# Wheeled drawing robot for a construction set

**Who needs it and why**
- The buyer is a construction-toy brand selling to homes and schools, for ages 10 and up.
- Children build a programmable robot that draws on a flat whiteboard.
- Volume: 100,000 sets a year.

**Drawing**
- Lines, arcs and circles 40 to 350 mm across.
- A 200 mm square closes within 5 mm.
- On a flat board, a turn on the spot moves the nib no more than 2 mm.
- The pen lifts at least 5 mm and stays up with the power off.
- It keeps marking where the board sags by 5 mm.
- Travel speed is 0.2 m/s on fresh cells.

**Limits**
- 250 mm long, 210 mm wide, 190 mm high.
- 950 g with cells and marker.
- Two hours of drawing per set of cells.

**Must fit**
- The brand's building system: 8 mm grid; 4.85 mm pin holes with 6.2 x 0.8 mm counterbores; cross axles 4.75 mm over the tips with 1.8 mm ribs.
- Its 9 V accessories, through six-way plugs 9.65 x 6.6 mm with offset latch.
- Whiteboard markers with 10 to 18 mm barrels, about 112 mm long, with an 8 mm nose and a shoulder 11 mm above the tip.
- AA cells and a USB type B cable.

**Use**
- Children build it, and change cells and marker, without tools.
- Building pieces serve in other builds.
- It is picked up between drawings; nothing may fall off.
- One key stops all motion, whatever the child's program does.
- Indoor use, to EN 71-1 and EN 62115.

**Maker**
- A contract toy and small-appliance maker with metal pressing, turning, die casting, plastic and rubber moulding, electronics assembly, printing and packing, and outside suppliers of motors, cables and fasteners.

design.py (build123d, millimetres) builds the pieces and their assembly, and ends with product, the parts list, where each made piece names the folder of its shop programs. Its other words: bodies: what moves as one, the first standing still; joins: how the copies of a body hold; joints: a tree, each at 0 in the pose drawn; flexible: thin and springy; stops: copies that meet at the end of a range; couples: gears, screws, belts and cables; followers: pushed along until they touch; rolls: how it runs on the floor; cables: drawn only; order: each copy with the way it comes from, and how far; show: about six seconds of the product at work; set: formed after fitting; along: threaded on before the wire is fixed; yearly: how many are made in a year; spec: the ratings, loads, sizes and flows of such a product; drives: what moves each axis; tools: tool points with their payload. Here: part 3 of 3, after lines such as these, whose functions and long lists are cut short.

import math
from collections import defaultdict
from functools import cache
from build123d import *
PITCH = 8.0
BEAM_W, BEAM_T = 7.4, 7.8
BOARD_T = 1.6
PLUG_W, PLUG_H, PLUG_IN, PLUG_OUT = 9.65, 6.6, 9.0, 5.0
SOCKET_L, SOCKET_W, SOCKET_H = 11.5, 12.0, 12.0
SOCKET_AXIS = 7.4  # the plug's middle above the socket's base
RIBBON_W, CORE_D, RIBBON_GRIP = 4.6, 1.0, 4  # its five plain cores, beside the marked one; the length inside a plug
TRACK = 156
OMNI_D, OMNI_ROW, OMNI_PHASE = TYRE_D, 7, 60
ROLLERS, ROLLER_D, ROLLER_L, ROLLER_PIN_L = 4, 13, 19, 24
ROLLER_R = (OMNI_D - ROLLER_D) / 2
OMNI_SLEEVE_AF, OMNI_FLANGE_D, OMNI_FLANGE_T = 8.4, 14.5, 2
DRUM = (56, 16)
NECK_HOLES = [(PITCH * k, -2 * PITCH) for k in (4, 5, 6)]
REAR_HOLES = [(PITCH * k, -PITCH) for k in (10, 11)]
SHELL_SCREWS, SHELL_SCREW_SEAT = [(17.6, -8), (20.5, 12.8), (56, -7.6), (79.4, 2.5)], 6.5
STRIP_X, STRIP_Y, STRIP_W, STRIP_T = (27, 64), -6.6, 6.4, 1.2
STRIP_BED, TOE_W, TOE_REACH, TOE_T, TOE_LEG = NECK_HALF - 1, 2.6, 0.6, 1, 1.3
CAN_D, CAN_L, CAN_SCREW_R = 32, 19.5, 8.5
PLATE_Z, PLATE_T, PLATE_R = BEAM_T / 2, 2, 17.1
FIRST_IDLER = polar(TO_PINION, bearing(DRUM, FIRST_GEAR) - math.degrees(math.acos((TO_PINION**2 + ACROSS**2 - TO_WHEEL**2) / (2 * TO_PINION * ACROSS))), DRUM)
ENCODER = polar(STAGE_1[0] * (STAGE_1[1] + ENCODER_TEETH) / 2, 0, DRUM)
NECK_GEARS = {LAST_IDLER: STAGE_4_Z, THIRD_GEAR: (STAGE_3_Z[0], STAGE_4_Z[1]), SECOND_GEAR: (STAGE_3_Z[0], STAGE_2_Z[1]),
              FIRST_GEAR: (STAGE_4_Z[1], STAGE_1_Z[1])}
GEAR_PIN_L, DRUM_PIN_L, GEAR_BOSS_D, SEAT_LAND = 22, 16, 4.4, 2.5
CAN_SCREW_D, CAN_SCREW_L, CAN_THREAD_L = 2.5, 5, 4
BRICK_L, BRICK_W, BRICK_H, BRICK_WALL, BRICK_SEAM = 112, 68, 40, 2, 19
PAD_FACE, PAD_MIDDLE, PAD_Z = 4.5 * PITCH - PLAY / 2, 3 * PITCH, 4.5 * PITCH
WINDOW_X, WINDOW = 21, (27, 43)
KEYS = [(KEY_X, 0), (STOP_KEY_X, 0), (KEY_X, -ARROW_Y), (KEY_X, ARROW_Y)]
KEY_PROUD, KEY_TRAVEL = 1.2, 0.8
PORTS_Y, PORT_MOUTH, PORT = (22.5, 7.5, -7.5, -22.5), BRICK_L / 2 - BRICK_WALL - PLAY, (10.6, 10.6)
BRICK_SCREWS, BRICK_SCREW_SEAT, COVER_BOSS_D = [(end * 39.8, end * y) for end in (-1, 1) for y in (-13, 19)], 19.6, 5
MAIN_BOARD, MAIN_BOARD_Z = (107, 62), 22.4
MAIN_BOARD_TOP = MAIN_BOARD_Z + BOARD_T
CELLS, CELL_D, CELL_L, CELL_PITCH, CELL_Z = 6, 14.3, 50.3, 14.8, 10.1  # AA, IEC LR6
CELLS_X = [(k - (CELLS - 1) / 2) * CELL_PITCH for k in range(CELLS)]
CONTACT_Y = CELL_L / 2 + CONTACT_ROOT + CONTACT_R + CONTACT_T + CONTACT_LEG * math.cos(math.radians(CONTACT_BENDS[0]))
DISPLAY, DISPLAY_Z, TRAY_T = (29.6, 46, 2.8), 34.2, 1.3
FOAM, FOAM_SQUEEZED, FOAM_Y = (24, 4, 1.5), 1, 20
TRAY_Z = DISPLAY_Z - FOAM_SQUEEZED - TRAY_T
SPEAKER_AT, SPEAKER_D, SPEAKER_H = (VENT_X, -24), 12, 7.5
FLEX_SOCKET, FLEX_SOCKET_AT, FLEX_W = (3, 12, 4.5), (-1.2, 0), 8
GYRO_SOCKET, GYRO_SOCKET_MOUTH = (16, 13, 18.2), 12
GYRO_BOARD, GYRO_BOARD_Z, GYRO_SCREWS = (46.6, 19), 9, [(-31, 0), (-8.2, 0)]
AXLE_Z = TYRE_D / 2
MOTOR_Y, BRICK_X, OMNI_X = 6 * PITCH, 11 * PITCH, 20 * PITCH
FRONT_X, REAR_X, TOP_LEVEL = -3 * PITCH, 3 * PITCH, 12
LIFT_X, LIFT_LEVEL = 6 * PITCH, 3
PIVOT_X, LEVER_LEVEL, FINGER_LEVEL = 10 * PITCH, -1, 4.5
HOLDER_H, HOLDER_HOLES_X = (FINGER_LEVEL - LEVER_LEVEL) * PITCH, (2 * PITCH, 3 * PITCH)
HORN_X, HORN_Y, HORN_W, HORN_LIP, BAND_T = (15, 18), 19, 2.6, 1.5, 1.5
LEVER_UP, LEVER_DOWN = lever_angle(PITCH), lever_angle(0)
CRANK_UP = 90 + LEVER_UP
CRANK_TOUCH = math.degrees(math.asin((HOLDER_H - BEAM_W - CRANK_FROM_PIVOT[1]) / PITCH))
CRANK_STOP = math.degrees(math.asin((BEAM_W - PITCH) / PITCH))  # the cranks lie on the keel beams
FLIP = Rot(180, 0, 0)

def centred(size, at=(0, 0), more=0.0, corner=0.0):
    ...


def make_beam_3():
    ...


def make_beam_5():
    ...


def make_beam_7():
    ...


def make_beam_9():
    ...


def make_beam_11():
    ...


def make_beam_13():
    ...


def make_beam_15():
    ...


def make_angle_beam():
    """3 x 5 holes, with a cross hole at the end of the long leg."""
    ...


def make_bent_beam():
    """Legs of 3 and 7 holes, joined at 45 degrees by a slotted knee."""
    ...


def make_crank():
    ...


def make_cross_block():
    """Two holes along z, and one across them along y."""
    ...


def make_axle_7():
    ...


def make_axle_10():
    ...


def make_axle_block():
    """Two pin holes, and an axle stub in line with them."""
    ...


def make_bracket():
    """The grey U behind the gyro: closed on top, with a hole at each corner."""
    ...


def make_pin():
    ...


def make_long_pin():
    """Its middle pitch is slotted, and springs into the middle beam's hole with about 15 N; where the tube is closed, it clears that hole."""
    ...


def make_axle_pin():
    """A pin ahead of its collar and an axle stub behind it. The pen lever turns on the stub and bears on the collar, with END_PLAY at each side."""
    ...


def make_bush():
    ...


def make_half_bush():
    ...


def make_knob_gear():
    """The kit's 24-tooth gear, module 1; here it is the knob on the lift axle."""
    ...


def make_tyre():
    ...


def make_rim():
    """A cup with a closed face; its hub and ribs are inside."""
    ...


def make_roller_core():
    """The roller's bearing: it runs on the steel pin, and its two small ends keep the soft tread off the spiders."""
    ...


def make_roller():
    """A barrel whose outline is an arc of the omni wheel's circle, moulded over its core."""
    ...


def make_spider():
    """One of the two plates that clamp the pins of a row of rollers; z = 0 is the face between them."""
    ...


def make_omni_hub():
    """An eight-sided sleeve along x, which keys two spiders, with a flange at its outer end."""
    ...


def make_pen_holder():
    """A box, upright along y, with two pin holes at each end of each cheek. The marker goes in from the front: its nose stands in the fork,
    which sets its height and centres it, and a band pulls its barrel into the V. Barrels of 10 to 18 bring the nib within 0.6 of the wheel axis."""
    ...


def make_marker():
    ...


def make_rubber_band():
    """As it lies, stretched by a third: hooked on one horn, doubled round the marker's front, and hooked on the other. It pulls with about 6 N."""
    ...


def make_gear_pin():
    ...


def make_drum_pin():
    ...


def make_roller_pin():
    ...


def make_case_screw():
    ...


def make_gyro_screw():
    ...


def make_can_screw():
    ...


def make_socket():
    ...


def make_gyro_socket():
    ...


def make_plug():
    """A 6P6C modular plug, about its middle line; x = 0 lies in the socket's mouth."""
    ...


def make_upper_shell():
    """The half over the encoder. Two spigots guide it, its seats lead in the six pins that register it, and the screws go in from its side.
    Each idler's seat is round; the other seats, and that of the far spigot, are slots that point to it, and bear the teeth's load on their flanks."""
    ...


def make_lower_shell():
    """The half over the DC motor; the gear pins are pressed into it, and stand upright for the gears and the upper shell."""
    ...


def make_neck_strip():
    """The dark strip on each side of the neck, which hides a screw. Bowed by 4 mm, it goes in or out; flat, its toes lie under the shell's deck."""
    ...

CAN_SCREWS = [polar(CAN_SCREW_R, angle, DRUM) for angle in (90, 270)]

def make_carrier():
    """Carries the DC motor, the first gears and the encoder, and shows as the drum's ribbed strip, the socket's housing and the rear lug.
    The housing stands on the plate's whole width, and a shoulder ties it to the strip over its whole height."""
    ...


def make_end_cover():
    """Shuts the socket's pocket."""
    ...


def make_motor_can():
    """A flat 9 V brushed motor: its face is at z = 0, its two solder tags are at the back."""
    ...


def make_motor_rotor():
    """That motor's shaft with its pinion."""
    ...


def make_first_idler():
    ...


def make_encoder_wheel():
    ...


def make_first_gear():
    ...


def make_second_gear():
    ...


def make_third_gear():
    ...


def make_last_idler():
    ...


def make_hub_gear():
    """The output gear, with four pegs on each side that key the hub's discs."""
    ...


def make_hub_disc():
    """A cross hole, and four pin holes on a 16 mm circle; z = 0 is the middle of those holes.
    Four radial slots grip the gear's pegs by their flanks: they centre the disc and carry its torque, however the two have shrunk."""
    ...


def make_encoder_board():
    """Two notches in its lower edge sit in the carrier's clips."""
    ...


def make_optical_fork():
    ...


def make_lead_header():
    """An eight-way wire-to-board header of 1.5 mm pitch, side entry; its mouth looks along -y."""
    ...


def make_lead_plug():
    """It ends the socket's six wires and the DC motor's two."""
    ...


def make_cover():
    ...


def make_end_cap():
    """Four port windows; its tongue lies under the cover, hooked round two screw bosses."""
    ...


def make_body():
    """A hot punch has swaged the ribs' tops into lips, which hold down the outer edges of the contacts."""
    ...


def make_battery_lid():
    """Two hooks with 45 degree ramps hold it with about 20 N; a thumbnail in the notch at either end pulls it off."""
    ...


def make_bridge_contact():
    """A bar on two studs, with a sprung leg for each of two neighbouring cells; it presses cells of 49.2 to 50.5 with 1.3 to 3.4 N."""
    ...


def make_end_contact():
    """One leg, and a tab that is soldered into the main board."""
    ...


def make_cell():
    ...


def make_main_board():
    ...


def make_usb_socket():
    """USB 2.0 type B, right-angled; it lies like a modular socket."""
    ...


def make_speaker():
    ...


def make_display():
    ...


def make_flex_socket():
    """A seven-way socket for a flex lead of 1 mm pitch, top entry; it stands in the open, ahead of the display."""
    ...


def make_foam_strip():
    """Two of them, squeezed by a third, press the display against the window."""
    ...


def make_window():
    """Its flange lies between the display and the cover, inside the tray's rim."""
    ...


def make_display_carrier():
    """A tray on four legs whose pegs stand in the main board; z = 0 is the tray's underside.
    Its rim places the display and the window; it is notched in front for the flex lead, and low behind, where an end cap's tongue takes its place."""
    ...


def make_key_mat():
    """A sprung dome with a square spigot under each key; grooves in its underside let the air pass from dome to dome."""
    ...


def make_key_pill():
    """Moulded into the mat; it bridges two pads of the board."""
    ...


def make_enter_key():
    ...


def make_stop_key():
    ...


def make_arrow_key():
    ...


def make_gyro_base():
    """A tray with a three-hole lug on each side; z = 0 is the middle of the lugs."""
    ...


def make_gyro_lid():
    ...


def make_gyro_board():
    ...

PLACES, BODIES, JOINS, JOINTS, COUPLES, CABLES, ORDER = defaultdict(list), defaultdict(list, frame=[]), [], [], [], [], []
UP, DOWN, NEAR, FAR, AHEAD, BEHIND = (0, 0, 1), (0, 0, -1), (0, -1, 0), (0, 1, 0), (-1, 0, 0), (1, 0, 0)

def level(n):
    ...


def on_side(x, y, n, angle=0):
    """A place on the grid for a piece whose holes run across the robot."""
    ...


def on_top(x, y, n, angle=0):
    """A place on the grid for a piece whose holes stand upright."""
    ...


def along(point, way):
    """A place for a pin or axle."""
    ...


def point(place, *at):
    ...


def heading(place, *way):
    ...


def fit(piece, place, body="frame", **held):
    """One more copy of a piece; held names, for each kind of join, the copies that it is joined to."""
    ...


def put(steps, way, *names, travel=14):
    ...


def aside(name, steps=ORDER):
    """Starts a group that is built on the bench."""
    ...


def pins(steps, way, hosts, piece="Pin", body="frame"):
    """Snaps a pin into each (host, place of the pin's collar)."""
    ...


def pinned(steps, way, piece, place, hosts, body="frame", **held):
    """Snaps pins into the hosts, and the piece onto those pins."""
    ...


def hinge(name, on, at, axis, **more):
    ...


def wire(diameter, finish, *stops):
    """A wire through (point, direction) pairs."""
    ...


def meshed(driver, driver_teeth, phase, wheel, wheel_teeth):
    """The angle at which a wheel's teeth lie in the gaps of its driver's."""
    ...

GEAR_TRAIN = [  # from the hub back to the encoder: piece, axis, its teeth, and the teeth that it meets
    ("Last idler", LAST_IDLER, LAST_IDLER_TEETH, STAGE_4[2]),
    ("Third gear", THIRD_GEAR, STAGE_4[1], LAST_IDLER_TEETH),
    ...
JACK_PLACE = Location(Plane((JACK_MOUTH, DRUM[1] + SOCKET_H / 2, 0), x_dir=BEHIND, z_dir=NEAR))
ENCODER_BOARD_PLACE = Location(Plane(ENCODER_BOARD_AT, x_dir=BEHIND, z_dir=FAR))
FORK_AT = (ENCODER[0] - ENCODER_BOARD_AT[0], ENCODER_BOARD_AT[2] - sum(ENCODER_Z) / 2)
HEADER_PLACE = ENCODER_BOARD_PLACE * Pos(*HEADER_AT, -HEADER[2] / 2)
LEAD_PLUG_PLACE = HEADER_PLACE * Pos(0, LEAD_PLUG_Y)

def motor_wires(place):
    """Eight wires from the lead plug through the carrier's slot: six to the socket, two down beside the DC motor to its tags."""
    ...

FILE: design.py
def servo(output, place, hub_angle=0.0):
    """Builds one motor on the bench; output names its joint and the body that its hub belongs to."""
    over, under = heading(place, *UP), heading(place, *DOWN)
    at = lambda spot, z=0.0, angle=0.0: place * Pos(*spot, z) * Rot(0, 0, angle)
    hinge(output, "frame", point(place, 0, 0, 0), under)
    joint = JOINTS[-1]
    gears, driver, phase = {}, ((0, 0), output, fit("Hub gear", at((0, 0), 0, hub_angle), output)), hub_angle
    hub = driver[2]
    for piece, spot, teeth, met in GEAR_TRAIN:
        phase, body = meshed(driver[0], met, phase, spot, teeth), f"{output} {piece.lower()}"
        gears[piece] = fit(piece, at(spot, PLATE_Z if spot == DRUM else 0, phase), body)
        hinge(body, "frame", point(place, *spot, 0), under)
        COUPLES.append({"follows": body, "drive": driver[1], "ratio": -met / teeth, "between": [gears[piece], driver[2]]})
        driver = (spot, body, gears[piece])

    optics = aside(f"{output} optics")
    board = put(optics, over, fit("Encoder board", place * ENCODER_BOARD_PLACE))
    put(optics, heading(place, *FAR), fit("Optical fork", place * ENCODER_BOARD_PLACE * Pos(*FORK_AT, BOARD_T), solder=[board]))
    put(optics, heading(place, *FAR), gears["Encoder wheel"])
    header = put(optics, heading(place, *NEAR), fit("Lead header", place * HEADER_PLACE, solder=[board]))

    core = aside(f"{output} core")
    carrier = put(core, over, fit("Carrier", place))
    can = fit("Motor can", at(DRUM, PLATE_Z))
    put(core, under, can, gears["Motor rotor"], travel=25)
    put(core, over, *[fit("Can screw", at(spot, PLATE_Z + PLATE_T)) for spot in CAN_SCREWS])
    put(core, over, *[fit("Drum pin", at(spot, PLATE_Z), press=[carrier]) for spot in (FIRST_IDLER, ENCODER)])
    put(core, over, gears["First idler"], travel=20)
    put(core, over, f"@{output} optics", travel=20)
    jack = put(core, under, fit("Motor socket", place * JACK_PLACE), travel=20)
    put(core, over, fit("Lead plug", place * LEAD_PLUG_PLACE, press=[header]))
    put(core, under, fit("End cover", place, press=[carrier]))

    steps = aside(f"{output} motor")
    lower = put(steps, over, fit("Lower shell", place))
    put(steps, over, *[fit("Gear pin", at(spot, -GEAR_PIN_L / 2), press=[lower]) for spot in NECK_GEARS], travel=20)
    for name in (gears["Third gear"], hub, gears["Last idler"], gears["Second gear"], f"@{output} core", gears["First gear"]):
        put(steps, over, name, travel=30)
    upper = put(steps, over, fit("Upper shell", place), travel=30)
    put(steps, over, *[fit("Case screw", at(spot, SHELL_SCREW_SEAT)) for spot in SHELL_SCREWS], travel=25)
    faces = {}
    for way, turn, shell in ((over, Rot(), upper), (under, FLIP, lower)):
        faces[round(way[1])] = {"shell": shell, "disc": put(steps, way, fit("Hub disc", at((0, 0), 0, hub_angle) * turn * Pos(0, 0, PITCH), output, press=[hub]))}
        put(steps, way, fit("Neck strip", at((0, STRIP_Y)) * turn * Pos(0, 0, STRIP_BED), snap=[shell]))
    motor_wires(place)
    return {"joint": joint, "hub": [hub, *[face["disc"] for face in faces.values()]], "faces": faces, "carrier": carrier,
            "jack": (jack, place * JACK_PLACE * Pos(0, 0, SOCKET_AXIS)), "motor": [can, gears["Motor rotor"]]}


# ---------------------------------------------------------------- Controller and gyro
BRICK_PLACE = Pos(BRICK_X, 0, level(TOP_LEVEL) - PAD_Z)


def controller():
    at = lambda spot, z, angle=0: BRICK_PLACE * Pos(*spot, z) * Rot(0, 0, angle)
    keypad = aside("keypad")
    mat = put(keypad, UP, fit("Key mat", at((0, 0), MAIN_BOARD_TOP)))
    put(keypad, DOWN, *[fit("Key pill", at(spot, MAIN_BOARD_TOP + KEY_TRAVEL), overmould=[mat]) for spot in KEYS])

    main = aside("main board")
    board = put(main, UP, fit("Main board", at((0, 0), MAIN_BOARD_Z)))
    ports = {}
    for end in (-1, 1):
        for y in PORTS_Y:
            place = at((end * PORT_MOUTH, y), MAIN_BOARD_TOP, 90 - 90 * end)
            ports[end, y] = fit("USB socket" if (end, y) == (1, PORTS_Y[-1]) else "Socket", place, solder=[board]), place * Pos(0, 0, SOCKET_AXIS)
    put(main, UP, *[name for name, _ in ports.values()], fit("Speaker", at(SPEAKER_AT, MAIN_BOARD_TOP), solder=[board]),
        fit("Flex socket", at(FLEX_SOCKET_AT, MAIN_BOARD_TOP), solder=[board]))
    put(main, UP, "@keypad")
    tray = put(main, UP, fit("Display carrier", at((WINDOW_X, 0), TRAY_Z)))
    put(main, UP, *[fit("Foam strip", at((WINDOW_X, y), TRAY_Z + TRAY_T), glue=[tray]) for y in (-FOAM_Y, FOAM_Y)])
    put(main, UP, fit("Display", at((WINDOW_X, 0), DISPLAY_Z)))
    edge, glass = WINDOW_X - DISPLAY[0] / 2, DISPLAY_Z + DISPLAY[2] / 2
    flex = [((edge, 0, glass), AHEAD), ((edge - 5, 0, glass + 1), AHEAD), ((*FLEX_SOCKET_AT, glass - 2), DOWN),
            ((*FLEX_SOCKET_AT, MAIN_BOARD_TOP + FLEX_SOCKET[2] / 2), DOWN)]
    wire(0.3, "#c98a2b plastic", *[(point(BRICK_PLACE, *spot), way) for spot, way in flex])

    steps = aside("controller")
    body = put(steps, UP, fit("Body", BRICK_PLACE))
    bridges = [((CELLS_X[k] + CELL_PITCH / 2, (-1) ** k * CONTACT_Y), 180 * (k % 2)) for k in range(CELLS - 1)]
    put(steps, UP, *[fit("Bridge contact", at(spot, BRICK_SEAM, angle), stake=[body]) for spot, angle in bridges])
    put(steps, UP, *[fit("End contact", at((x, -CONTACT_Y), BRICK_SEAM, 180), stake=[body], solder=[board]) for x in (CELLS_X[0], CELLS_X[-1])])
    put(steps, UP, "@main board")
    put(steps, UP, *[fit("End cap", at((0, 0), 0, angle)) for angle in (0, 180)], travel=25)
    keys = zip(("Enter key", "Stop key", "Arrow key", "Arrow key"), KEYS, (0, 0, 180, 0))
    put(steps, UP, fit("Window", at((WINDOW_X, 0), DISPLAY_Z + DISPLAY[2])),
        *[fit(piece, at(spot, BRICK_H - BRICK_WALL, angle), press=[mat]) for piece, spot, angle in keys])
    cover = put(steps, UP, fit("Cover", BRICK_PLACE), travel=25)
    put(steps, DOWN, *[fit("Case screw", at(spot, BRICK_SCREW_SEAT) * FLIP) for spot in BRICK_SCREWS], travel=35)
    put(steps, DOWN, *[fit("Cell", at((x, 0), CELL_Z, 180 * (k % 2 - 1)) * Rot(90, 0, 0) * Pos(0, 0, -CELL_L / 2)) for k, x in enumerate(CELLS_X)],
        travel=20)
    put(steps, DOWN, fit("Battery lid", BRICK_PLACE, snap=[body]), travel=20)
    return cover, ports


def gyro(studs):
    place = on_top(0, 0, TOP_LEVEL + 3) * Pos(0, 0, -BEAM_T / 2)
    steps = aside("gyro")
    put(steps, UP, fit("Gyro base", place * Pos(0, 0, BEAM_T / 2), snap=studs))
    board = put(steps, UP, fit("Gyro board", place * Pos(0, 0, GYRO_BOARD_Z)))
    seat = place * Pos(GYRO_SOCKET_MOUTH, 0, GYRO_BOARD_Z + BOARD_T)
    jack = put(steps, UP, fit("Gyro socket", seat, solder=[board]))
    put(steps, UP, fit("Gyro lid", place), travel=25)
    put(steps, DOWN, *[fit("Gyro screw", place * Pos(*spot, GYRO_BOARD_Z - BOARD_T) * FLIP) for spot in GYRO_SCREWS], travel=20)
    put(ORDER, UP, "@gyro")
    return jack, seat * Pos(0, 0, GYRO_SOCKET[2] - SOCKET_H + SOCKET_AXIS)


# ---------------------------------------------------------------- Omni wheel and pen lever
def omni_wheel():
    hinge("omni wheel", "frame", (OMNI_X, 0, AXLE_Z), FAR)
    rollers, hubs = [], []
    for side, phase in ((-1, OMNI_PHASE), (1, OMNI_PHASE - 180 / ROLLERS)):
        place, out, inward = on_side(OMNI_X, side * OMNI_ROW, 0, phase), (0, side, 0), (0, -side, 0)
        seats = [place * Rot(0, 0, 360 * k / ROLLERS) * Pos(ROLLER_R, 0, 0) * Rot(90, 0, 0) for k in range(ROLLERS)]
        names = []
        for seat in seats:
            body, way = f"roller {len(rollers) + 1}", heading(seat, *UP)
            steps = aside(body)
            core = put(steps, way, fit("Roller core", seat, body))  # the tread is moulded over it
            rollers.append(put(steps, way, fit("Roller", seat, body, overmould=[core]), travel=25))
            put(steps, way, fit("Roller pin", seat * Pos(0, 0, -ROLLER_PIN_L / 2), "omni wheel"), travel=30)
            hinge(body, "omni wheel", point(seat, 0, 0, 0), way)
            names.append(body)
        steps = aside(f"omni row {len(hubs) + 1}")
        hubs.append(put(steps, out, fit("Omni hub", on_side(OMNI_X, 0, 0, OMNI_PHASE) * Rot(0, 90 * side, 0), "omni wheel")))
        put(steps, inward, fit("Spider", place * (FLIP if side > 0 else Rot()), "omni wheel", press=hubs[-1:]), travel=20)
        for body in names:
            put(steps, inward, f"@{body}", travel=20)
        put(steps, inward, fit("Spider", place * (FLIP if side < 0 else Rot()), "omni wheel", press=hubs[-1:]), travel=20)
    steps = aside("omni wheel")
    shaft = put(steps, NEAR, fit("Axle 7", on_side(OMNI_X, 0, 0, OMNI_PHASE) * Rot(0, 90, 0), "omni wheel", press=hubs))
    for k, side in enumerate((-1, 1)):
        put(steps, (0, side, 0), f"@omni row {k + 1}", travel=35)
        put(steps, (0, side, 0), fit("Half bush", on_side(OMNI_X, side * (2 * OMNI_ROW + OMNI_FLANGE_T + PITCH / 4), 0, OMNI_PHASE), "omni wheel",
                                     press=[shaft]), travel=20)
    return rollers


PIVOT = (PIVOT_X, 0, level(LEVER_LEVEL))
RAISED = Pos(*PIVOT) * Rot(0, LEVER_UP, 0) * Pos(*PIVOT).inverse()


def pen_lever():
    hinge("pen lever", "frame", PIVOT, FAR, range=[LEVER_DOWN - LEVER_UP, 0])
    steps, place = aside("pen lever"), RAISED * on_side(0, 0, LEVER_LEVEL)
    holder = put(steps, UP, fit("Pen holder", place, "pen lever"))
    marker = put(steps, heading(RAISED, *AHEAD), fit("Marker", RAISED, "pen lever"), travel=25)
    steps.append({"put": [fit("Rubber band", place * Pos(0, HORN_Y), "pen lever", tie=[holder, marker])], "in_place": "wound"})
    fingers = []
    for side in (-1, 1):
        for piece, n in (("Beam 9", LEVER_LEVEL), ("Beam 7", FINGER_LEVEL)):
            hosts = [(holder, point(RAISED, x, side * 1.5 * PITCH, level(n))) for x in HOLDER_HOLES_X]
            name = pinned(steps, (0, side, 0), piece, RAISED * on_side(HOLDER_HOLES_X[0], side * 2 * PITCH, n), hosts, "pen lever")
        fingers.append(name)
    return marker, fingers


# ---------------------------------------------------------------- The robot, from the lift motor outward
LIFT = servo("pen crank", on_side(LIFT_X, 0, LIFT_LEVEL), -CRANK_UP)
# At power-on the program turns the cranks gently down onto the keel beams, and counts from there. No angle lifts the lever higher than it stands.
LIFT["joint"]["range"] = [CRANK_STOP - CRANK_UP, 180 - CRANK_STOP - CRANK_UP]
WHEEL_JOINTS = {-1: "left wheel", 1: "right wheel"}
DRIVES = {side: servo(name, on_side(0, side * MOTOR_Y, 0, 90)) for side, name in WHEEL_JOINTS.items()}
COVER, PORTS = controller()
ROLLER_NAMES = omni_wheel()
MARKER, FINGERS = pen_lever()
LUG_X = LIFT_X + REAR_HOLES[0][0]


def inner_frame():
    """Lift motor, cranks, keel beams, lever and omni wheel; gives the uprights that the side frames are pinned to."""
    ORDER.append({"put": ["@pen crank motor"]})
    turned_place = lambda y: on_side(LIFT_X, y, LIFT_LEVEL, -CRANK_UP)
    shaft = put(ORDER, NEAR, fit("Axle 10", turned_place(-2.5 * PITCH) * Rot(0, 90, 0), "pen crank", press=LIFT["hub"]), travel=45)
    tie = put(ORDER, NEAR, fit("Axle 7", along((LUG_X, 0, level(2)), FAR)), travel=45)
    cranks, keels, necks, long_pins = {}, {}, {}, {}
    for side in (-1, 1):
        way, face = (0, side, 0), LIFT["faces"][side]
        gap = lambda x, n, plane: (x, side * (plane + 0.5) * PITCH, level(n))
        crank_pin = pins(ORDER, way, [(face["disc"], point(turned_place(side * 1.5 * PITCH), -PITCH, 0, 0))], body="pen crank")
        cranks[side] = put(ORDER, way, fit("Crank", turned_place(side * 2 * PITCH) * Rot(0, 0, 180), "pen crank", snap=crank_pin, press=[shaft]),
                           travel=55)
        put(ORDER, way, fit("Bush", on_side(LUG_X, side * PITCH, 2), press=[tie]), travel=30)
        long_pins[side] = pins(ORDER, way, [(face["shell"], gap(PIVOT_X, 1, 1))], "Long pin")
        necks[side] = pinned(ORDER, way, "Beam 3", on_side(PIVOT_X, side * 2 * PITCH, 1), [(face["shell"], gap(PIVOT_X + 2 * PITCH, 1, 1))],
                             press=long_pins[side])
        keels[side] = put(ORDER, way, fit("Beam 13", on_side(LIFT_X - PITCH, side * 2 * PITCH, 2)), travel=20)
    put(ORDER, (-1, 0, 0.2), "@pen lever", travel=60)
    uprights = {}
    for side in (1, -1):
        way = (0, side, 0)
        gap = lambda x, n, plane: (x, side * (plane + 0.5) * PITCH, level(n))
        pivot = put(ORDER, way, fit("Axle pin", along(gap(PIVOT_X, LEVER_LEVEL, 2), way)))
        uprights[side] = {
            PIVOT_X: pinned(ORDER, way, "Beam 9", on_side(PIVOT_X, side * 3 * PITCH, LEVER_LEVEL, 90), [(keels[side], gap(PIVOT_X, 2, 2))],
                            snap=[*long_pins[side], pivot]),
            LIFT_X + PITCH: pinned(ORDER, way, "Beam 5", on_side(LIFT_X + PITCH, side * 3 * PITCH, 2, 90),
                                   [(keels[side], gap(LIFT_X + PITCH, 2, 2))]),
        }
        pinned(ORDER, way, "Angle beam", on_side(OMNI_X - 4 * PITCH, side * 3 * PITCH, 2), [(keels[side], gap(LUG_X + PITCH, 2, 2))], press=[tie])
        if side > 0:
            put(ORDER, NEAR, "@omni wheel", travel=20)
    return shaft, cranks, keels, uprights


def side_frame(side, uprights):
    """Two rails, the drive motor on their front ends, the skirt beams, and the bent beam that carries the controller's rear.
    To change the cells, unplug the three ribbons at its rear and the one at the gyro, pull off both bent beams, and swing it up on its front pins."""
    way, name, drive = (0, side, 0), WHEEL_JOINTS[side], DRIVES[side]
    gap = lambda x, n, plane: (x, side * (plane + 0.5) * PITCH, level(n))
    neck_x, leg_x = -NECK_HOLES[0][1], BRICK_X + PITCH
    rails = {n: pinned(ORDER, way, "Beam 11", on_side(neck_x, side * 4 * PITCH, n),
                       [(upright, gap(x, n, 3)) for x, upright in uprights.items()]) for n in (4, 6)}
    for held in pins(ORDER, way, [(rail, gap(neck_x, n, 4)) for n, rail in rails.items()]):
        JOINS.append([held, drive["faces"][-side]["shell"], "snap"])
    put(ORDER, way, f"@{name} motor", travel=40)
    skirts = {n: pinned(ORDER, way, "Beam 9", on_side(REAR_X, side * 5 * PITCH, n), [(rail, gap(x, n, 4)) for x in (REAR_X, BRICK_X)]) for n,
              rail in rails.items()}
    if side > 0:
        put(ORDER, UP, "@controller", travel=30)
    hosts = [(rail, gap(leg_x, n, 4)) for n, rail in rails.items()] + [(COVER, gap(BRICK_X + PAD_MIDDLE + dx, TOP_LEVEL, 4)) for dx in (0, PITCH)]
    pinned(ORDER, way, "Bent beam", on_side(leg_x + 4 * PITCH, side * 5 * PITCH, TOP_LEVEL), hosts)
    top = pinned(ORDER, way, "Beam 7", on_side(REAR_X, side * 5 * PITCH, TOP_LEVEL), [(COVER, gap(BRICK_X - PAD_MIDDLE - PITCH, TOP_LEVEL, 4))])

    tops = {LIFT_X - PITCH: TOP_LEVEL - 1, LIFT_X: TOP_LEVEL - 2}  # the two posts, and the levels that they reach
    panel_steps = aside(f"{name} posts")
    planks = {n: put(panel_steps, way, fit("Beam 7", on_side(REAR_X, side * 5 * PITCH, n))) for n in (TOP_LEVEL - 1, TOP_LEVEL - 2)}
    posts = {x: pinned(panel_steps, way, "Beam 9", on_side(x, side * 6 * PITCH, reach, -90),
                       [(plank, gap(x, n, 5)) for n, plank in planks.items() if n <= reach]) for x, reach in tops.items()}
    hosts = [(skirts[n], gap(x, n, 5)) for x, n in ((min(tops), 4), (max(tops), 4), (min(tops), 6))]
    for held, (_, at) in zip(pins(ORDER, way, hosts), hosts):
        JOINS.append([held, posts[at[0]], "snap"])
    if side < 0:
        put(ORDER, way, fit("Bush", on_side(LIFT_X, side * 5 * PITCH, LIFT_LEVEL, -CRANK_UP), "pen crank", press=[LIFT_AXLE]), travel=30)
    put(ORDER, way, f"@{name} posts", travel=25)
    return pinned(ORDER, way, "Cross block", on_side(REAR_X, side * MOTOR_Y, TOP_LEVEL),
                  [(top, gap(REAR_X + k * PITCH, TOP_LEVEL, 5)) for k in (1, 2)])


def corner(side, block):
    """Ties the top frame to a drive motor's rear lug. It lies over that motor's plug, and pulls off sideways to free it."""
    hosts = [(DRIVES[side]["carrier"], (-y, side * (MOTOR_Y + PITCH / 2), AXLE_Z + x)) for x, y in REAR_HOLES]
    pinned(ORDER, (0, side, 0), "Angle beam", on_side(FRONT_X, side * (MOTOR_Y + PITCH), TOP_LEVEL), hosts, press=[block])


def drive_wheel(side):
    way, name = (0, side, 0), WHEEL_JOINTS[side]
    shaft = put(ORDER, way, fit("Axle 7", along((0, side * (MOTOR_Y + 1.5 * PITCH), AXLE_Z), way), name, press=DRIVES[side]["hub"]), travel=35)
    for out in (-1, 1):
        put(ORDER, (0, side * out, 0), fit("Half bush", on_side(0, side * (MOTOR_Y + out * 1.75 * PITCH), 0), name, press=[shaft]),
            travel=30 if out > 0 else 6)
    place = Pos(0, side * TRACK / 2, AXLE_Z) * Rot(-90 * side, 0, 0)
    steps = aside(name)
    rim = put(steps, way, fit("Rim", place, name, press=[shaft]))
    tyre = put(steps, way, fit("Tyre", place, name, snap=[rim]), travel=30)  # stretched on, with its beads behind the rim's edges
    put(ORDER, way, f"@{name}", travel=30)
    return tyre

def top_frame(rear_blocks):
    """Two cross beams with their ties, and the grey supports and bracket; gives the four pins that carry the gyro, and the front blocks."""
    steps, studs, front_blocks = aside("top frame"), [], {}
    gap = lambda x, y, n: (x, y, level(TOP_LEVEL + n + 0.5))
    front = put(steps, UP, fit("Beam 15", on_top(FRONT_X, -7 * PITCH, TOP_LEVEL + 1, 90)))
    for side in (-1, 1):
        brace = on_top(FRONT_X + 4 * PITCH, side * 3 * PITCH, TOP_LEVEL, 180) * (FLIP if side > 0 else Rot())
        pinned(steps, DOWN, "Angle beam", brace, [(front, gap(FRONT_X, side * k * PITCH, 0)) for k in (1, 3)])
    ties = {side: pinned(steps, DOWN, "Beam 7", on_top(FRONT_X, side * 4 * PITCH, TOP_LEVEL),
                         [(front, gap(FRONT_X, side * 4 * PITCH, 0))]) for side in (-1, 1)}
    rear = pinned(steps, UP, "Beam 13", on_top(REAR_X, -6 * PITCH, TOP_LEVEL + 1, 90),
                  [(tie, gap(REAR_X, side * 4 * PITCH, 0)) for side, tie in ties.items()])
    bracket = pinned(steps, UP, "Bracket", on_top(0, 0, TOP_LEVEL + 2), [(rear, gap(REAR_X, side * 2 * PITCH, 1)) for side in (-1, 1)])
    for side in (-1, 1):
        y = side * 2 * PITCH
        link = pinned(steps, DOWN, "Beam 5", on_top(FRONT_X + PITCH, y, TOP_LEVEL + 1), [(bracket, gap(PITCH, y, 1))])
        studs += pins(steps, UP, [(front, gap(FRONT_X, y, 1)), (link, gap(FRONT_X + 2 * PITCH, y, 1))], "Long pin")
        put(steps, UP, fit("Grey beam 3", on_top(FRONT_X, y, TOP_LEVEL + 2), press=studs[-2:]), travel=20)
    for side, rear_block in rear_blocks.items():
        hosts = [(front, gap(FRONT_X, side * k * PITCH, 0)) for k in (5, 6)]
        front_blocks[side] = pinned(steps, DOWN, "Axle block", on_top(FRONT_X, side * (MOTOR_Y - PITCH), TOP_LEVEL, 90 * side), hosts)
        JOINS.append([*pins(ORDER, UP, [(rear_block, gap(REAR_X, side * MOTOR_Y, 0))], "Grey pin"), rear, "snap"])
    put(ORDER, UP, "@top frame", travel=25)
    return studs, front_blocks


LIFT_AXLE, CRANKS, KEELS, UPRIGHTS = inner_frame()
REAR_BLOCKS = {side: side_frame(side, UPRIGHTS[side]) for side in (1, -1)}
put(ORDER, NEAR, fit("Knob gear", on_side(LIFT_X, -7 * PITCH, LIFT_LEVEL, -CRANK_UP), "pen crank", press=[LIFT_AXLE]))
TYRES = {side: drive_wheel(side) for side in (-1, 1)}
SENSOR_PORT, MOTOR_PORTS = PORTS[-1, PORTS_Y[0]], [PORTS[1, y] for y in PORTS_Y[:3]]
STUDS, FRONT_BLOCKS = top_frame(REAR_BLOCKS)
GYRO_JACK = gyro(STUDS)


# ---------------------------------------------------------------- Ribbon cables
def lay_ribbon(name, start, end, stops):
    """Lays a ribbon from one port to another through (point, direction, direction across it).
    It is wired pin for pin: its marked core runs along one edge, and meets pin 1 of both plugs."""
    def ends(port, way):
        return [(point(port[1], PLUG_OUT + out, 0, 0), heading(port[1], way, 0, 0), heading(port[1], *FAR)) for out in (-RIBBON_GRIP + 0.1, 0.6)[::way]]

    first, *rest = [*ends(start, 1), *stops, *ends(end, -1)]
    planes, marked = [Plane(first[0], first[2], first[1])], []
    for at, way, across in rest:
        last, at, way = planes[-1], Vector(at), Vector(way).normalized()
        reach = 0.37 * (at - last.origin).length
        path = Edge.make_bezier(last.origin, last.origin + last.z_dir * reach, at - way * reach, at)
        count, carried = math.ceil(path.length / 1.5), [last]
        for k in range(1, count + 1):
            ahead = path % (k / count)
            carried.append(Plane(path @ (k / count), ahead.cross(carried[-1].x_dir).cross(ahead), ahead))
        twist = carried[-1].x_dir.get_signed_angle(way.cross(Vector(across)).cross(way), way)
        planes += [Plane(plane.location * Rot(0, 0, twist * k / count)) for k, plane in enumerate(carried)][1:]
    for plane in [planes[3], *planes[5:-5:3], planes[-4]]:
        marked.append((point(plane.location, -(RIBBON_W + CORE_D) / 2, 0, 0), heading(plane.location, *UP)))
    wire(CORE_D, "#b5485a plastic", *marked)
    plugs = [put(ORDER, heading(place, *BEHIND), fit("Plug", place, snap=[jack]), travel=25) for jack, place in (start, end)]
    if end is SENSOR_PORT:  # this plug comes in from the front, under the top frame
        ORDER[-1] = {"put": plugs[1:], "path": [[-PLUG_IN - 3, 0, 0], [0, 0, -6], [-70, 0, 0]]}
    ORDER.append({"put": [fit(name, Location(), crimp=plugs)], "in_place": "threaded"})
    RIBBONS[name] = planes


def ribbon(planes):
    with BuildPart() as piece:
        loft([plane * centred((RIBBON_W, CORE_D)) for plane in planes])
    return piece.part


def drive_stops(side):
    """From a drive motor's plug over the top frame, down the side, clear of the controller's swing, and with a half twist under it."""
    stops = [((-12.6, MOTOR_Y, 123.5), (0.7, 0, 1), FAR), ((-4, 45.5, 127.6), (1, -0.35, 0.1), (0.35, 1, 0)),
             ((8, 39, 127.5), (1, -0.7, 0), (0.7, 1, 0)), ((14.5, 30.8, 131), (0.35, -0.25, 1), (1, 0.6, 0)),
             ((16.3, 35, 135.5), FAR, BEHIND), ((16.3, 46, 133.5), (0, 1, -0.3), BEHIND), ((17, 55, 123), (0.15, 0.25, -1), BEHIND),
             ((23, 54, 106), (0.5, -0.3, -1), (1, 0, 0.5)), ((29.5, 44, 95), (0.5, -1, -0.5), (0.5, 0, 1)),
             ((39, 37.5, 89), (1, -0.1, -0.45), UP), ((56, 36, 81), (1, -0.05, -0.1), UP), ((68, 35.4, 80.8), (1, -0.1, 0), UP),
             ((84, 32, 81), (1, -0.1, 0), FAR), ((100, 31.5, 81), BEHIND, DOWN)]
    mirrored = lambda x, y, z: Vector(x, side * y, z)
    return [(mirrored(*at), mirrored(*way), mirrored(*across) * -side) for at, way, across in stops]


RIBBONS = {}
lay_ribbon("Left ribbon", DRIVES[-1]["jack"], MOTOR_PORTS[2], [
    *drive_stops(-1), ((112, -36, 83), (1, -0.2, 0.35), DOWN), ((126, -36, 90), (1, 0, 0.3), DOWN), ((141, -35.8, 93), (1, 0.1, 0.15), DOWN),
    ((147, -28, 97), (0.1, 1, 0.7), DOWN), ((151, -17, 104.5), (0.4, 1, 1), (0, 1, -1)), ((153.3, -9.5, 111.5), (0, 0.5, 1), FAR)])
lay_ribbon("Right ribbon", DRIVES[1]["jack"], MOTOR_PORTS[0], [
    *drive_stops(1), ((122, 30, 80.5), (1, -0.2, 0), UP), ((141, 21, 81), (1, -0.6, 0.2), (0, 1, 1)), ((149, 14, 92), (0.3, 0, 1), FAR),
    ((153, 18, 104), (0.2, 0.4, 1), FAR), ((153.3, 21, 111.5), (-0.1, 0.35, 1), FAR)])
lay_ribbon("Lift ribbon", LIFT["jack"], MOTOR_PORTS[1], [
    ((149, 0, 64.5), (1, 0, 0.3), NEAR), ((154, 0, 73), (-0.1, 0, 1), NEAR), ((151, -0.5, 82.5), (-0.45, -0.1, 1), BEHIND), ((148, -1, 92), UP, FAR),
    ((151, 3, 104), (0.3, 0.45, 1), FAR), ((152.6, 6.2, 111.5), (0, 0.35, 1), FAR)])
lay_ribbon("Gyro ribbon", GYRO_JACK, SENSOR_PORT, [
    ((26, -2.5, 161.5), (1, -0.4, -0.45), (0.3, 1, 0.6)), ((31.4, -4.8, 158), (1, -0.35, -0.85), (0.8, -0.4, 1)),
    ((36, -5.5, 153), (0.8, 0.1, -1), (0, -1, 0)), ((40, 2, 142), (0, 1, -0.9), (-0.4, -1, -1)), ((35, 15, 134), (-0.5, 0.8, -0.6), (-0.3, -1, -0.4)),
    ((30.5, 21.5, 126.5), (-0.4, 0.2, -1), NEAR), ((26.8, 22.5, 123.8), (-1, 0, -0.3), NEAR), ((24, 22.5, 120.4), DOWN, NEAR)])
for side, block in FRONT_BLOCKS.items():
    corner(side, block)


@cache
def make_left_ribbon():
    return ribbon(RIBBONS["Left ribbon"])


@cache
def make_right_ribbon():
    return ribbon(RIBBONS["Right ribbon"])


@cache
def make_lift_ribbon():
    return ribbon(RIBBONS["Lift ribbon"])


@cache
def make_gyro_ribbon():
    return ribbon(RIBBONS["Gyro ribbon"])

if __name__ == "__main__":
    assembly = Compound(children=[
        *[place * make_beam_3() for place in PLACES["Beam 3"]],  # Beam 3
        *[place * make_beam_5() for place in PLACES["Beam 5"]],  # Beam 5
        *[place * make_beam_7() for place in PLACES["Beam 7"]],  # Beam 7
        *[place * make_beam_9() for place in PLACES["Beam 9"]],  # Beam 9
        *[place * make_beam_11() for place in PLACES["Beam 11"]],  # Beam 11
        *[place * make_beam_13() for place in PLACES["Beam 13"]],  # Beam 13
        *[place * make_beam_15() for place in PLACES["Beam 15"]],  # Beam 15
        *[place * make_beam_3() for place in PLACES["Grey beam 3"]],  # Grey beam 3
        *[place * make_angle_beam() for place in PLACES["Angle beam"]],  # Angle beam
        *[place * make_bent_beam() for place in PLACES["Bent beam"]],  # Bent beam
        *[place * make_crank() for place in PLACES["Crank"]],  # Crank
        *[place * make_cross_block() for place in PLACES["Cross block"]],  # Cross block
        *[place * make_axle_block() for place in PLACES["Axle block"]],  # Axle block
        *[place * make_pen_holder() for place in PLACES["Pen holder"]],  # Pen holder
        *[place * make_bracket() for place in PLACES["Bracket"]],  # Bracket
        *[place * make_pin() for place in PLACES["Pin"]],  # Pin
        *[place * make_pin() for place in PLACES["Grey pin"]],  # Grey pin
        *[place * make_long_pin() for place in PLACES["Long pin"]],  # Long pin
        *[place * make_axle_pin() for place in PLACES["Axle pin"]],  # Axle pin
        *[place * make_axle_7() for place in PLACES["Axle 7"]],  # Axle 7
        *[place * make_axle_10() for place in PLACES["Axle 10"]],  # Axle 10
        *[place * make_bush() for place in PLACES["Bush"]],  # Bush
        *[place * make_half_bush() for place in PLACES["Half bush"]],  # Half bush
        *[place * make_knob_gear() for place in PLACES["Knob gear"]],  # Knob gear
        *[place * make_tyre() for place in PLACES["Tyre"]],  # Tyre
        *[place * make_rim() for place in PLACES["Rim"]],  # Rim
        *[place * make_roller() for place in PLACES["Roller"]],  # Roller
        *[place * make_roller_core() for place in PLACES["Roller core"]],  # Roller core
        *[place * make_spider() for place in PLACES["Spider"]],  # Spider
        *[place * make_omni_hub() for place in PLACES["Omni hub"]],  # Omni hub
        *[place * make_upper_shell() for place in PLACES["Upper shell"]],  # Upper shell
        *[place * make_lower_shell() for place in PLACES["Lower shell"]],  # Lower shell
        *[place * make_neck_strip() for place in PLACES["Neck strip"]],  # Neck strip
        *[place * make_carrier() for place in PLACES["Carrier"]],  # Carrier
        *[place * make_end_cover() for place in PLACES["End cover"]],  # End cover
        *[place * make_first_idler() for place in PLACES["First idler"]],  # First idler
        *[place * make_encoder_wheel() for place in PLACES["Encoder wheel"]],  # Encoder wheel
        *[place * make_first_gear() for place in PLACES["First gear"]],  # First gear
        *[place * make_second_gear() for place in PLACES["Second gear"]],  # Second gear
        *[place * make_third_gear() for place in PLACES["Third gear"]],  # Third gear
        *[place * make_last_idler() for place in PLACES["Last idler"]],  # Last idler
        *[place * make_hub_gear() for place in PLACES["Hub gear"]],  # Hub gear
        *[place * make_hub_disc() for place in PLACES["Hub disc"]],  # Hub disc
        *[place * make_encoder_board() for place in PLACES["Encoder board"]],  # Encoder board
        *[place * make_cover() for place in PLACES["Cover"]],  # Cover
        *[place * make_end_cap() for place in PLACES["End cap"]],  # End cap
        *[place * make_body() for place in PLACES["Body"]],  # Body
        *[place * make_battery_lid() for place in PLACES["Battery lid"]],  # Battery lid
        *[place * make_bridge_contact() for place in PLACES["Bridge contact"]],  # Bridge contact
        *[place * make_end_contact() for place in PLACES["End contact"]],  # End contact
        *[place * make_main_board() for place in PLACES["Main board"]],  # Main board
        *[place * make_window() for place in PLACES["Window"]],  # Window
        *[place * make_display_carrier() for place in PLACES["Display carrier"]],  # Display carrier
        *[place * make_key_mat() for place in PLACES["Key mat"]],  # Key mat
        *[place * make_enter_key() for place in PLACES["Enter key"]],  # Enter key
        *[place * make_stop_key() for place in PLACES["Stop key"]],  # Stop key
        *[place * make_arrow_key() for place in PLACES["Arrow key"]],  # Arrow key
        *[place * make_gyro_base() for place in PLACES["Gyro base"]],  # Gyro base
        *[place * make_gyro_lid() for place in PLACES["Gyro lid"]],  # Gyro lid
        *[place * make_gyro_board() for place in PLACES["Gyro board"]],  # Gyro board
        *[place * make_gear_pin() for place in PLACES["Gear pin"]],  # Gear pin
        *[place * make_drum_pin() for place in PLACES["Drum pin"]],  # Drum pin
        *[place * make_roller_pin() for place in PLACES["Roller pin"]],  # Roller pin
        *[place * make_case_screw() for place in PLACES["Case screw"]],  # Case screw
        *[place * make_gyro_screw() for place in PLACES["Gyro screw"]],  # Gyro screw
        *[place * make_can_screw() for place in PLACES["Can screw"]],  # Can screw
        *[place * make_cell() for place in PLACES["Cell"]],  # Cell
        *[place * make_motor_can() for place in PLACES["Motor can"]],  # Motor can
        *[place * make_motor_rotor() for place in PLACES["Motor rotor"]],  # Motor rotor
        *[place * make_optical_fork() for place in PLACES["Optical fork"]],  # Optical fork
        *[place * make_socket() for place in PLACES["Socket"]],  # Socket
        *[place * make_socket() for place in PLACES["Motor socket"]],  # Motor socket
        *[place * make_lead_header() for place in PLACES["Lead header"]],  # Lead header
        *[place * make_lead_plug() for place in PLACES["Lead plug"]],  # Lead plug
        *[place * make_flex_socket() for place in PLACES["Flex socket"]],  # Flex socket
        *[place * make_gyro_socket() for place in PLACES["Gyro socket"]],  # Gyro socket
        *[place * make_plug() for place in PLACES["Plug"]],  # Plug
        *[place * make_left_ribbon() for place in PLACES["Left ribbon"]],  # Left ribbon
        *[place * make_right_ribbon() for place in PLACES["Right ribbon"]],  # Right ribbon
        *[place * make_lift_ribbon() for place in PLACES["Lift ribbon"]],  # Lift ribbon
        *[place * make_gyro_ribbon() for place in PLACES["Gyro ribbon"]],  # Gyro ribbon
        *[place * make_usb_socket() for place in PLACES["USB socket"]],  # USB socket
        *[place * make_speaker() for place in PLACES["Speaker"]],  # Speaker
        *[place * make_display() for place in PLACES["Display"]],  # Display
        *[place * make_foam_strip() for place in PLACES["Foam strip"]],  # Foam strip
        *[place * make_key_pill() for place in PLACES["Key pill"]],  # Key pill
        *[place * make_marker() for place in PLACES["Marker"]],  # Marker
        *[place * make_rubber_band() for place in PLACES["Rubber band"]],  # Rubber band
    ])

BLACK, WHITE, GREY, DARK, ORANGE = "#141416 plastic", "#d6d7dc plastic", "#9b9fa4 plastic", "#595c5f plastic", "#f0500c plastic"
POM = "acetal (POM)"
DC_MOTOR = "brushed DC motor 32 x 19.5 with 10-tooth pinion, 9 V 0.55 A, 8200 rpm, 13 mN m stalled"
RATED_TORQUE, PEAK_TORQUE, LOADED_SPEED = 0.17, 0.5, 117 * 6  # the motor's at 9 V; fresh alkaline cells sag, and give about 0.37 N m and 90 rpm
STROKE, TURN = 160, 240  # mm of a line; degrees of each wheel in a turn on the spot

product = {
    "name": "Wheeled drawing robot",
    "yearly": 100000,
    "pieces": {
        "Beam 3": {"folder": "beam_3", "material": "ABS", "finish": BLACK},
        "Beam 5": {"folder": "beam_5", "material": "ABS", "finish": BLACK},
        "Beam 7": {"folder": "beam_7", "material": "ABS", "finish": BLACK},
        "Beam 9": {"folder": "beam_9", "material": "ABS", "finish": BLACK},
        "Beam 11": {"folder": "beam_11", "material": "ABS", "finish": BLACK},
        "Beam 13": {"folder": "beam_13", "material": "ABS", "finish": BLACK},
        "Beam 15": {"folder": "beam_15", "material": "ABS", "finish": BLACK},
        "Grey beam 3": {"folder": "beam_3", "material": "ABS", "finish": GREY},
        "Angle beam": {"folder": "angle_beam", "material": "ABS", "finish": BLACK},
        "Bent beam": {"folder": "bent_beam", "material": "ABS", "finish": BLACK},
        "Crank": {"folder": "crank", "material": "ABS", "finish": BLACK},
        "Cross block": {"folder": "cross_block", "material": "ABS", "finish": BLACK},
        "Axle block": {"folder": "axle_block", "material": "ABS", "finish": BLACK},
        "Pen holder": {"folder": "pen_holder", "material": "ABS", "finish": BLACK},
        "Bracket": {"folder": "bracket", "material": "ABS", "finish": GREY},
        "Pin": {"folder": "pin", "material": POM, "finish": BLACK},
        "Grey pin": {"folder": "pin", "material": POM, "finish": GREY},
        "Long pin": {"folder": "long_pin", "material": POM, "finish": BLACK},
        "Axle pin": {"folder": "axle_pin", "material": POM, "finish": GREY},
        "Axle 7": {"folder": "axle_7", "material": POM, "finish": GREY},
        "Axle 10": {"folder": "axle_10", "material": POM, "finish": BLACK},
        "Bush": {"folder": "bush", "material": "ABS", "finish": GREY},
        "Half bush": {"folder": "half_bush", "material": "ABS", "finish": GREY},
        "Knob gear": {"folder": "knob_gear", "material": POM, "finish": GREY},
        "Tyre": {"folder": "tyre", "material": "rubber NR", "finish": "#1c1c1c rubber"},
        "Rim": {"folder": "rim", "material": "ABS", "finish": "#ebe5cf plastic"},
        "Roller": {"folder": "roller", "material": "TPU", "finish": "#4b4e50 rubber"},
        "Roller core": {"folder": "roller_core", "material": POM, "finish": DARK},
        "Spider": {"folder": "spider", "material": "ABS", "finish": GREY},
        "Omni hub": {"folder": "omni_hub", "material": POM, "finish": ORANGE},
        "Upper shell": {"folder": "upper_shell", "material": "ABS", "finish": WHITE},
        "Lower shell": {"folder": "lower_shell", "material": "ABS", "finish": WHITE},
        "Neck strip": {"folder": "neck_strip", "material": "ABS", "finish": "#2b2d30 plastic", "flexible": True},
        "Carrier": {"folder": "carrier", "material": "ABS", "finish": DARK},
        "End cover": {"folder": "end_cover", "material": "ABS", "finish": DARK},
        "First idler": {"folder": "first_idler", "material": "PA6", "finish": BLACK},
        "Encoder wheel": {"folder": "encoder_wheel", "material": "PA6", "finish": BLACK},
        "First gear": {"folder": "first_gear", "material": POM, "finish": WHITE},
        "Second gear": {"folder": "second_gear", "material": "PA6", "finish": GREY},
        "Third gear": {"folder": "third_gear", "material": POM, "finish": BLACK},
        "Last idler": {"folder": "last_idler", "material": "PA6", "finish": BLACK},
        "Hub gear": {"folder": "hub_gear", "material": POM, "finish": ORANGE},
        "Hub disc": {"folder": "hub_disc", "material": POM, "finish": ORANGE},
        "Encoder board": {"folder": "encoder_board", "material": "FR4", "finish": "green plastic"},
        "Cover": {"folder": "cover", "material": "ABS", "finish": WHITE},
        "End cap": {"folder": "end_cap", "material": "ABS", "finish": DARK},
        "Body": {"folder": "body", "material": "ABS", "finish": DARK, "set": True},
        "Battery lid": {"folder": "battery_lid", "material": "ABS", "finish": DARK},
        "Bridge contact": {"folder": "bridge_contact", "material": "spring steel", "finish": "nickel", "flexible": True},
        "End contact": {"folder": "end_contact", "material": "spring steel", "finish": "nickel", "flexible": True},
        "Main board": {"folder": "main_board", "material": "FR4", "finish": "green plastic"},
        "Window": {"folder": "window", "material": "PC", "finish": "#101a14 clear"},
        "Display carrier": {"folder": "display_carrier", "material": "ABS", "finish": WHITE},
        "Key mat": {"folder": "key_mat", "material": "silicone", "finish": "#d8d8d2 rubber"},
        "Enter key": {"folder": "enter_key", "material": "TPU", "finish": ORANGE},
        "Stop key": {"folder": "stop_key", "material": "TPU", "finish": "#45494f plastic"},
        "Arrow key": {"folder": "arrow_key", "material": "TPU", "finish": "#96999c plastic"},
        "Gyro base": {"folder": "gyro_base", "material": "ABS", "finish": BLACK},
        "Gyro lid": {"folder": "gyro_lid", "material": "ABS", "finish": BLACK},
        "Gyro board": {"folder": "gyro_board", "material": "FR4", "finish": "green plastic"},
        "Gear pin": {"bought": "ISO2338 2x22"},
        "Drum pin": {"bought": "ISO2338 2x16"},
        "Roller pin": {"bought": "ISO2338 2x24"},
        "Case screw": {"bought": "TAPPING 2.2x13"},
        "Gyro screw": {"bought": "TAPPING 2.2x9.5"},
        "Can screw": {"bought": "ISO7045 M2.5x5"},
        "Cell": {"bought": "CELL AA", "grams": 23},
        "Motor can": {"bought": DC_MOTOR, "material": "steel", "finish": "zinc steel", "grams": 44,
                      "threads": [{"male": False, "d": CAN_SCREW_D, "pitch": 0.45, "from": [0, y, 0],
                                   "to": [0, y, -CAN_THREAD_L]} for y in (-CAN_SCREW_R, CAN_SCREW_R)]},
        "Motor rotor": {"bought": DC_MOTOR, "material": "steel", "finish": "steel", "grams": 1.2},  # the armature is weighed with the can
        "Optical fork": {"bought": "two-channel slotted photo-interrupter 5 V 20 mA", "material": "PC", "finish": BLACK, "grams": 0.3},
        "Socket": {"bought": "6P6C modular socket, offset latch, 2 A", "material": "PA6", "finish": "#8b8d8c plastic", "grams": 1.6},
        "Motor socket": {"bought": "6P6C modular socket, offset latch, with six wire leads, 2 A", "material": "PA6", "finish": "#8b8d8c plastic",
                         "grams": 1.6},
        "Lead header": {"bought": "wire-to-board header, 8-way, 1.5 mm pitch, side entry, 2 A", "material": "PA6", "finish": WHITE, "grams": 0.3},
        "Lead plug": {"bought": "wire-to-board plug, 8-way, 1.5 mm pitch, friction lock, 2 A", "material": "PA6", "finish": WHITE, "grams": 0.2},
        "Flex socket": {"bought": "ZIF socket for flex lead, 7-way, 1 mm pitch, top entry", "material": "PA6", "finish": WHITE, "grams": 0.3},
        "Gyro socket": {"bought": "6P6C modular socket, offset latch, tall, 2 A", "material": "PA6", "finish": "#b4b4b6 plastic", "grams": 3},
        "Plug": {"bought": "6P6C modular plug, offset latch, 2 A", "material": "PC", "finish": "clear", "grams": 1.2},
        **{name: {"bought": "six-core ribbon cable, 28 AWG, 2 A", "material": "PVC", "finish": "#c4ccd4 plastic", "flexible": True,
                  "grams": round(0.012 * sum(math.dist(a.origin, b.origin) for a, b in zip(planes, planes[1:])), 1)} for name,
           planes in RIBBONS.items()},
        "USB socket": {"bought": "USB type B socket", "material": "steel", "finish": "nickel", "grams": 3},
        "Speaker": {"bought": "speaker 12 mm 16 ohm 0.2 W", "material": "PA6", "finish": BLACK, "grams": 2},
        "Display": {"bought": "LCD glass 100 x 64 with flex lead, 3.3 V 1 mA", "material": "glass", "finish": "#1d2b22 plastic", "grams": 9},
        "Foam strip": {"bought": "self-adhesive foam strip 24 x 4 x 1.5", "material": "foam", "finish": "#2b2d30 rubber", "grams": 0.03},
        "Key pill": {"bought": "carbon contact pill 3 x 0.5, 100 ohm", "material": "silicone", "finish": "#1c1c1c rubber", "grams": 0.01},
        "Marker": {"bought": "whiteboard marker 14 x 112, black", "material": "PP", "finish": BLACK, "grams": 15},
        "Rubber band": {"bought": "silicone band 30 x 1.5 x 1.5", "material": "silicone", "finish": "#1c1c1c rubber", "grams": 0.3},
    },
    "bodies": dict(BODIES),
    "joins": JOINS,
    "joints": JOINTS,
    "stops": [{"joint": "pen crank", "at": end, "between": [CRANKS[-1], KEELS[-1]]} for end in LIFT["joint"]["range"]],
    "couples": COUPLES,
    "followers": [{"joint": "pen lever", "between": [FINGERS[0], CRANKS[-1]], "toward": -1}],
    "rolls": {"along": AHEAD, "wheels": [*[[WHEEL_JOINTS[side], tyre] for side, tyre in TYRES.items()], ["omni wheel", *ROLLER_NAMES]]},
    "drives": [{"joint": unit["joint"]["name"], "by": unit["motor"], "rated": RATED_TORQUE, "peak": PEAK_TORQUE, "speed": LOADED_SPEED,
                "brake": False}
               for unit in (*DRIVES.values(), LIFT)],
    "tools": [{"on": MARKER, "at": point(RAISED, 0, 0, 0), "payload_kg": 0.02}],
    # 9 V: six AA cells, through the end contacts, a 3 A resettable fuse with a reverse diode, and the power switch, to bridges and regulators.
    # The orange key turns that switch on, and the helper processor holds it on.
    # 5 V, 0.1 A: a low-drop regulator and a 0.2 A resettable fuse, to the encoders and the sensor ports.
    # 3.3 V, 0.15 A: a second low-drop regulator, to processors, radio, display and speaker.
    # Each motor (0.55 A loaded, 2 A stalled) hangs on a 4 A bridge that works from 1.65 to 11 V: port A right wheel, B pen crank, C left wheel.
    # A 0.65 A protector in the motor opens if it stays stalled.
    # Its ribbon carries two motor leads, ground, 5 V and the two channels of its optical fork, each to the motor's encoder board.
    # The gyro takes 5 V, ground and I2C from sensor port 1. The display's flex lead is plugged into the main board.
    # The dark key puts all three bridges to sleep through a latch, without any program; the button behind the pin hole resets both processors,
    # which cuts the power. There are no brakes: a bridge shorts its motor to stop it.
    "cables": CABLES,
    "order": ORDER,
    "show": [
        {"move": {"pen crank": CRANK_TOUCH - CRANK_UP}, "seconds": 0.5},
        {"move": {"roll": STROKE}, "seconds": 1.8},
        {"move": {"pen crank": 0}, "seconds": 0.5},
        {"move": {"left wheel": TURN, "right wheel": -TURN}, "seconds": 1.2},
        {"move": {"pen crank": CRANK_TOUCH - CRANK_UP}, "seconds": 0.5},
        {"move": {"roll": 0}, "seconds": 1.5},
        {"move": {"pen crank": 0}, "seconds": 0.5},
    ],
    "spec": {"grams": 830, "volts": 9, "size": [222, 184, 170]},  # the mass is an estimate, summed from the kit's units
}
